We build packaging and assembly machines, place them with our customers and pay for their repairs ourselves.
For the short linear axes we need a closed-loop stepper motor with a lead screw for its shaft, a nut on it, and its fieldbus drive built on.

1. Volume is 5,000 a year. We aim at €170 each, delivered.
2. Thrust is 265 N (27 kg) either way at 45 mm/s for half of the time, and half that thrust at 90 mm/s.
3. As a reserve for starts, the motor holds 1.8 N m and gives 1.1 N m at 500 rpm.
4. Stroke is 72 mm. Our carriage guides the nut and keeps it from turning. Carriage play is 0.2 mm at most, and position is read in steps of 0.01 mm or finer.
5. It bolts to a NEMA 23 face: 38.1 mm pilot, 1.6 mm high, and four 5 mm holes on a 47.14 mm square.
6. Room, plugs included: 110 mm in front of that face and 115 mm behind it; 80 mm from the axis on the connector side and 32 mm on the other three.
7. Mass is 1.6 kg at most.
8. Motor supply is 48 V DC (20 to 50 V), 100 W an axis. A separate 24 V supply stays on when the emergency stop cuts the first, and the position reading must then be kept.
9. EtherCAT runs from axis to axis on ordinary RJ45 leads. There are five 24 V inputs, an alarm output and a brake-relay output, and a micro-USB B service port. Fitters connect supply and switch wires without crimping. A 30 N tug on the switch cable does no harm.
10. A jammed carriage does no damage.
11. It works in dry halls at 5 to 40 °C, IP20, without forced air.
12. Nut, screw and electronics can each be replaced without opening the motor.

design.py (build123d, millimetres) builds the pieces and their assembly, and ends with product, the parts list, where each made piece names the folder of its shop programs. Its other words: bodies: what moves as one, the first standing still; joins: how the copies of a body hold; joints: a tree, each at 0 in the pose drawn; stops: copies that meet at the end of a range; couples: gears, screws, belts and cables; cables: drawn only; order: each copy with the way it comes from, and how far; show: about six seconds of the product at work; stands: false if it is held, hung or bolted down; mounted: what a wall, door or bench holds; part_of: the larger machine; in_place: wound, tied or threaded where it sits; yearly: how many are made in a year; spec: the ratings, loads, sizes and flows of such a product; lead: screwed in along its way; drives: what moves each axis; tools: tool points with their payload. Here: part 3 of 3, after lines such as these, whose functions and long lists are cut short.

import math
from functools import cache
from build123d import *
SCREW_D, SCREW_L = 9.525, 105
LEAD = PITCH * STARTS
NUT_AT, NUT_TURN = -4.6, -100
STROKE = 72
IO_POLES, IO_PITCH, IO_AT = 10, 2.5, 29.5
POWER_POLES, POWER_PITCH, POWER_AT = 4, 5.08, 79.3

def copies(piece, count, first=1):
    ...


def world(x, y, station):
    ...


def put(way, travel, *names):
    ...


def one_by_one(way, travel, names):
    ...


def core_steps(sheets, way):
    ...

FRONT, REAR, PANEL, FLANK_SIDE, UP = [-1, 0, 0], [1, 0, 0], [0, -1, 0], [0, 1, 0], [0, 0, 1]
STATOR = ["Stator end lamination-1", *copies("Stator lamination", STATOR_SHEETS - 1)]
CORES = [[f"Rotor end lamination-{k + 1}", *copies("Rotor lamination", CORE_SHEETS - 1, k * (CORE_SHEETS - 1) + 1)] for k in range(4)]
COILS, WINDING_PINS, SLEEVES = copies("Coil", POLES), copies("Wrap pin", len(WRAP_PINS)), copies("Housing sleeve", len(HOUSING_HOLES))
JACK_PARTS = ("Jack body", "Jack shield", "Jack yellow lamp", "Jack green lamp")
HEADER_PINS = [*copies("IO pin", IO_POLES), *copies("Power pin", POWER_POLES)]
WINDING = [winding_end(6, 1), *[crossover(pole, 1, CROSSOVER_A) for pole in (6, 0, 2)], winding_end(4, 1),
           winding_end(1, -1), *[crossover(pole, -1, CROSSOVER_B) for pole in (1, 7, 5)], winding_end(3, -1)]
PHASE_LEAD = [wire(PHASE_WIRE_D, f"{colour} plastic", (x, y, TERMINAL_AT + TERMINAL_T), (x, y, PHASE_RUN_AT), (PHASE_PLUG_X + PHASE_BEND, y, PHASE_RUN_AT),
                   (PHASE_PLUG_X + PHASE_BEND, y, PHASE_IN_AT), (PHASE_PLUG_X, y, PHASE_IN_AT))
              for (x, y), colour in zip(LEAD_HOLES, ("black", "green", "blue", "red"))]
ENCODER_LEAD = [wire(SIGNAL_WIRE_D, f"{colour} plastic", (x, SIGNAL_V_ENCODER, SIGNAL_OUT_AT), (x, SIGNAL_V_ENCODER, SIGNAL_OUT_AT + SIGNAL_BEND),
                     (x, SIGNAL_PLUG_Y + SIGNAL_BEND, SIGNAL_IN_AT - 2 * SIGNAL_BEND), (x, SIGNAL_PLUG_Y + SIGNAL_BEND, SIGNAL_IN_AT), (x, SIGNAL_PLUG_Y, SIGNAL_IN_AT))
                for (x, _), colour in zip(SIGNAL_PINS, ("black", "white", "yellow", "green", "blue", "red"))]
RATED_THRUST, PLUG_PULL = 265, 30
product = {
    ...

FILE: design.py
    # Rails. The supplies and the contactor stand in the machine's cabinet; their cables end at the plugs.
    # All are safety extra-low voltage, so there is no protective earth.
    #   Motor, 20 to 50 V, 3 A at most: power plug 1 and 2, 5 A fuse, a MOSFET that blocks a reversed supply, four link pins each way, both bridges.
    #     All parts on it bear 100 V. From 53 V a chopper burns what the motor gives back in 120 ohm (23 W); a diode clamps spikes from 57 V.
    #   Logic, 24 V, 0.2 A: power plug 4 and 3, 0.5 A fuse, one link pin. It keeps controller, encoder, gates and bus alive without the motor rail.
    #   3.3 V, 1 A on the interface board, and 12 V, 0.3 A for the gates: a step-down converter each, fed from the higher of those rails.
    #   3.3 V, 0.3 A on the drive board: a step-down converter on the 12 V.
    # Motor: two phases of 1.16 ohm and 7 mH, limited to 2.8 A, each on four 100 V MOSFETs with two gate drivers and a 20 milliohm shunt, by the four-core phase lead.
    # Encoder: 3.3 V, 15 mA; A, B and the absolute angle reach the controller's timers by the six-core encoder lead.
    # Heat sensors: a thermistor beside the bridges, and one at a screw boss of the rear cap, on the encoder lead's sixth core. The controller
    #   cuts the current at 80 C of either, and after 2 s of a jam. There is no brake and no fan.
    # Limit, home and stop switches: five isolated 24 V inputs at the I/O plug; alarm and the relay of the machine's brake: two isolated 50 mA outputs there.
    # Stop button: it opens the machine's contactor in the motor rail, and its second contact, on the fifth input, has the controller
    #   brake into the chopper and then short both windings through the lower MOSFETs.
    # Fieldbus: two 100BASE-TX jacks on the EtherCAT controller, which reaches the drive's controller by SPI over the link.
    "cables": [*WINDING, *PHASE_LEAD, *ENCODER_LEAD],
    "order": [
        # The dies stack and lock the sheets, and deliver the stator and each core as one pack.
        {"group": "stator", "steps": [
            *core_steps(STATOR, REAR),  # then the bore is honed
            put(FRONT, 30, "Insulator-1"), put(REAR, 30, "Insulator-2"), put(REAR, 5, *WINDING_PINS),
            {"put": COILS, "in_place": "wound"}, put(REAR, 5, "Terminal board-1")]},  # with the phase lead already soldered in
        *[{"group": f"core {k}", "steps": core_steps(core, way)} for k, (core, way) in enumerate(zip(CORES, (REAR, FRONT, FRONT, REAR)), 1)],
        {"group": "rotor", "steps": [
            {"put": ["Motor shaft-1"]},
            *one_by_one(REAR, 62, ["@core 1", "Rotor magnet-1", "@core 2", "Rotor ring-1", "@core 3", "Rotor magnet-2", "@core 4"]),  # then ground, and magnetised a section at a time
            put(REAR, 12, "Rear bearing inner ring-1", "Rear bearing outer ring-1")]},
        {"group": "front cap", "steps": [{"put": ["Front cap-1"]}, put(FRONT, 15, "Front bearing outer ring-1", "Front bearing inner ring-1")]},
        {"group": "rear cap", "steps": [{"put": ["Rear cap-1"]}, put(FRONT, 15, "Lead grommet-1")]},  # the grommet is already on the phase lead, and slides along it
        {"group": "interface", "steps": [
            {"put": ["Interface board-1"]}, put(PANEL, 5, "IO header-1", *HEADER_PINS[:IO_POLES]), put(PANEL, 5, "Power header-1", *HEADER_PINS[IO_POLES:]),
            *[put(PANEL, 5, *[f"{part}-{k}" for part in JACK_PARTS]) for k in (1, 2)], put(FLANK_SIDE, 5, "Link header-1")]},
        {"group": "housing", "steps": [
            {"put": ["Drive housing-1"]}, put(REAR, 20, *SLEEVES), {"put": ["@interface"], "path": [[0, 10.4, 0], [75, 0, 0]]},  # the I/O header passes over the rear posts
            put(FLANK_SIDE, 5, "Barrier film-1"), put(FLANK_SIDE, 25, *copies("Post screw", 4))]},
        {"group": "drive", "steps": [
            {"put": ["Drive board-1"]}, put(FRONT, 5, "Link socket-1", "Service socket-1", "Phase socket-1", "Encoder side socket-1")]},
        {"group": "cover", "steps": [{"put": ["Finned cover-1"]}, put(FRONT, 18, "Thermal pad-1")]},
        {"group": "encoder", "steps": [{"put": ["Encoder board-1"]}, put(REAR, 5, "Encoder socket-1")]},
        {"put": ["@rotor"]},  # it stands on its rear end, on a hexagon key
        put(FRONT, 20, "@front cap"),  # a sleeve presses the bearing's inner ring down to the collar
        put(FRONT, 10, "Lock nut-1"),  # a plain 15 mm socket reaches it
        put(FRONT, 10, "Bearing retainer-1"),
        put(REAR, 72, "@stator"),
        put(REAR, 6, "Wave washer-1"),
        put(REAR, 15, "@rear cap"),
        put(FRONT, 75, *copies("Tie screw", 4)),
        put(FRONT, 30, "Lead screw-1"),
        put(REAR, 8, "Encoder magnet-1"),
        put(REAR, 5, "@encoder"),
        put(REAR, 8, *copies("Board screw", 2)),
        put(REAR, 6, "Encoder plug-1"),
        put(REAR, 75, "@housing"),
        put(REAR, 20, *copies("Housing screw", 4)),
        put(REAR, 15, "@drive"),  # the link mates in sight
        put(REAR, 10, *copies("Post screw", 4, 5)),
        put(FLANK_SIDE, 8, "Phase plug-1"),
        put(UP, 6, "Encoder plug-2"),
        put(REAR, 20, "@cover"),
        put(REAR, 28, *copies("Cover screw", 6)),
        put(PANEL, 10, "Panel overlay-1"),
        {**put(FRONT, SCREW_L, "Nut-1"), "lead": LEAD, "at": world(0, 0, NUT_AT)},  # the screw gets a film of PTFE grease first
        put(FRONT, 12, "End stop-1"),
        put(FRONT, 12, "Stop screw-1"),  # a spanner on the lead screw's flats holds it
        put(PANEL, 15, "IO plug-1", *copies("IO contact", IO_POLES), *copies("IO release", IO_POLES)),
        put(PANEL, 15, "Power plug-1", *copies("Power clamp", POWER_POLES)),
        put(PANEL, 15, *copies("Plug screw", 4)),
    ],
    "show": [
        {"move": {"spin": 360 * 70 / LEAD}, "seconds": 2.2},
        {"move": {"spin": 360 * 30 / LEAD}, "seconds": 1.3},
        {"move": {"spin": 360 * 50 / LEAD}, "seconds": 0.9},
        {"move": {"spin": 0}, "seconds": 1.6},
    ],
    "stands": False,
    "mounted": ["Front cap-1"],
    "spec": {
        "grams": 1350,  # an estimate: a bare 76 mm motor of 1.05 kg, with drive and screw
        "volts": 48, "watts": 100, "ip": 20,
        "mates": [["Front cap-1", "NEMA 23"]],
        "loads": [*[{"on": "Nut-1", "newtons": RATED_THRUST, "way": way} for way in (REAR, FRONT)], {"on": "IO header-1", "newtons": PLUG_PULL, "way": PANEL}],
        "work": [{"drive": "spin", "by": "motor", "out": "travel", "travel": STROKE, "newtons": RATED_THRUST, "rated": 1100}],
    },
}
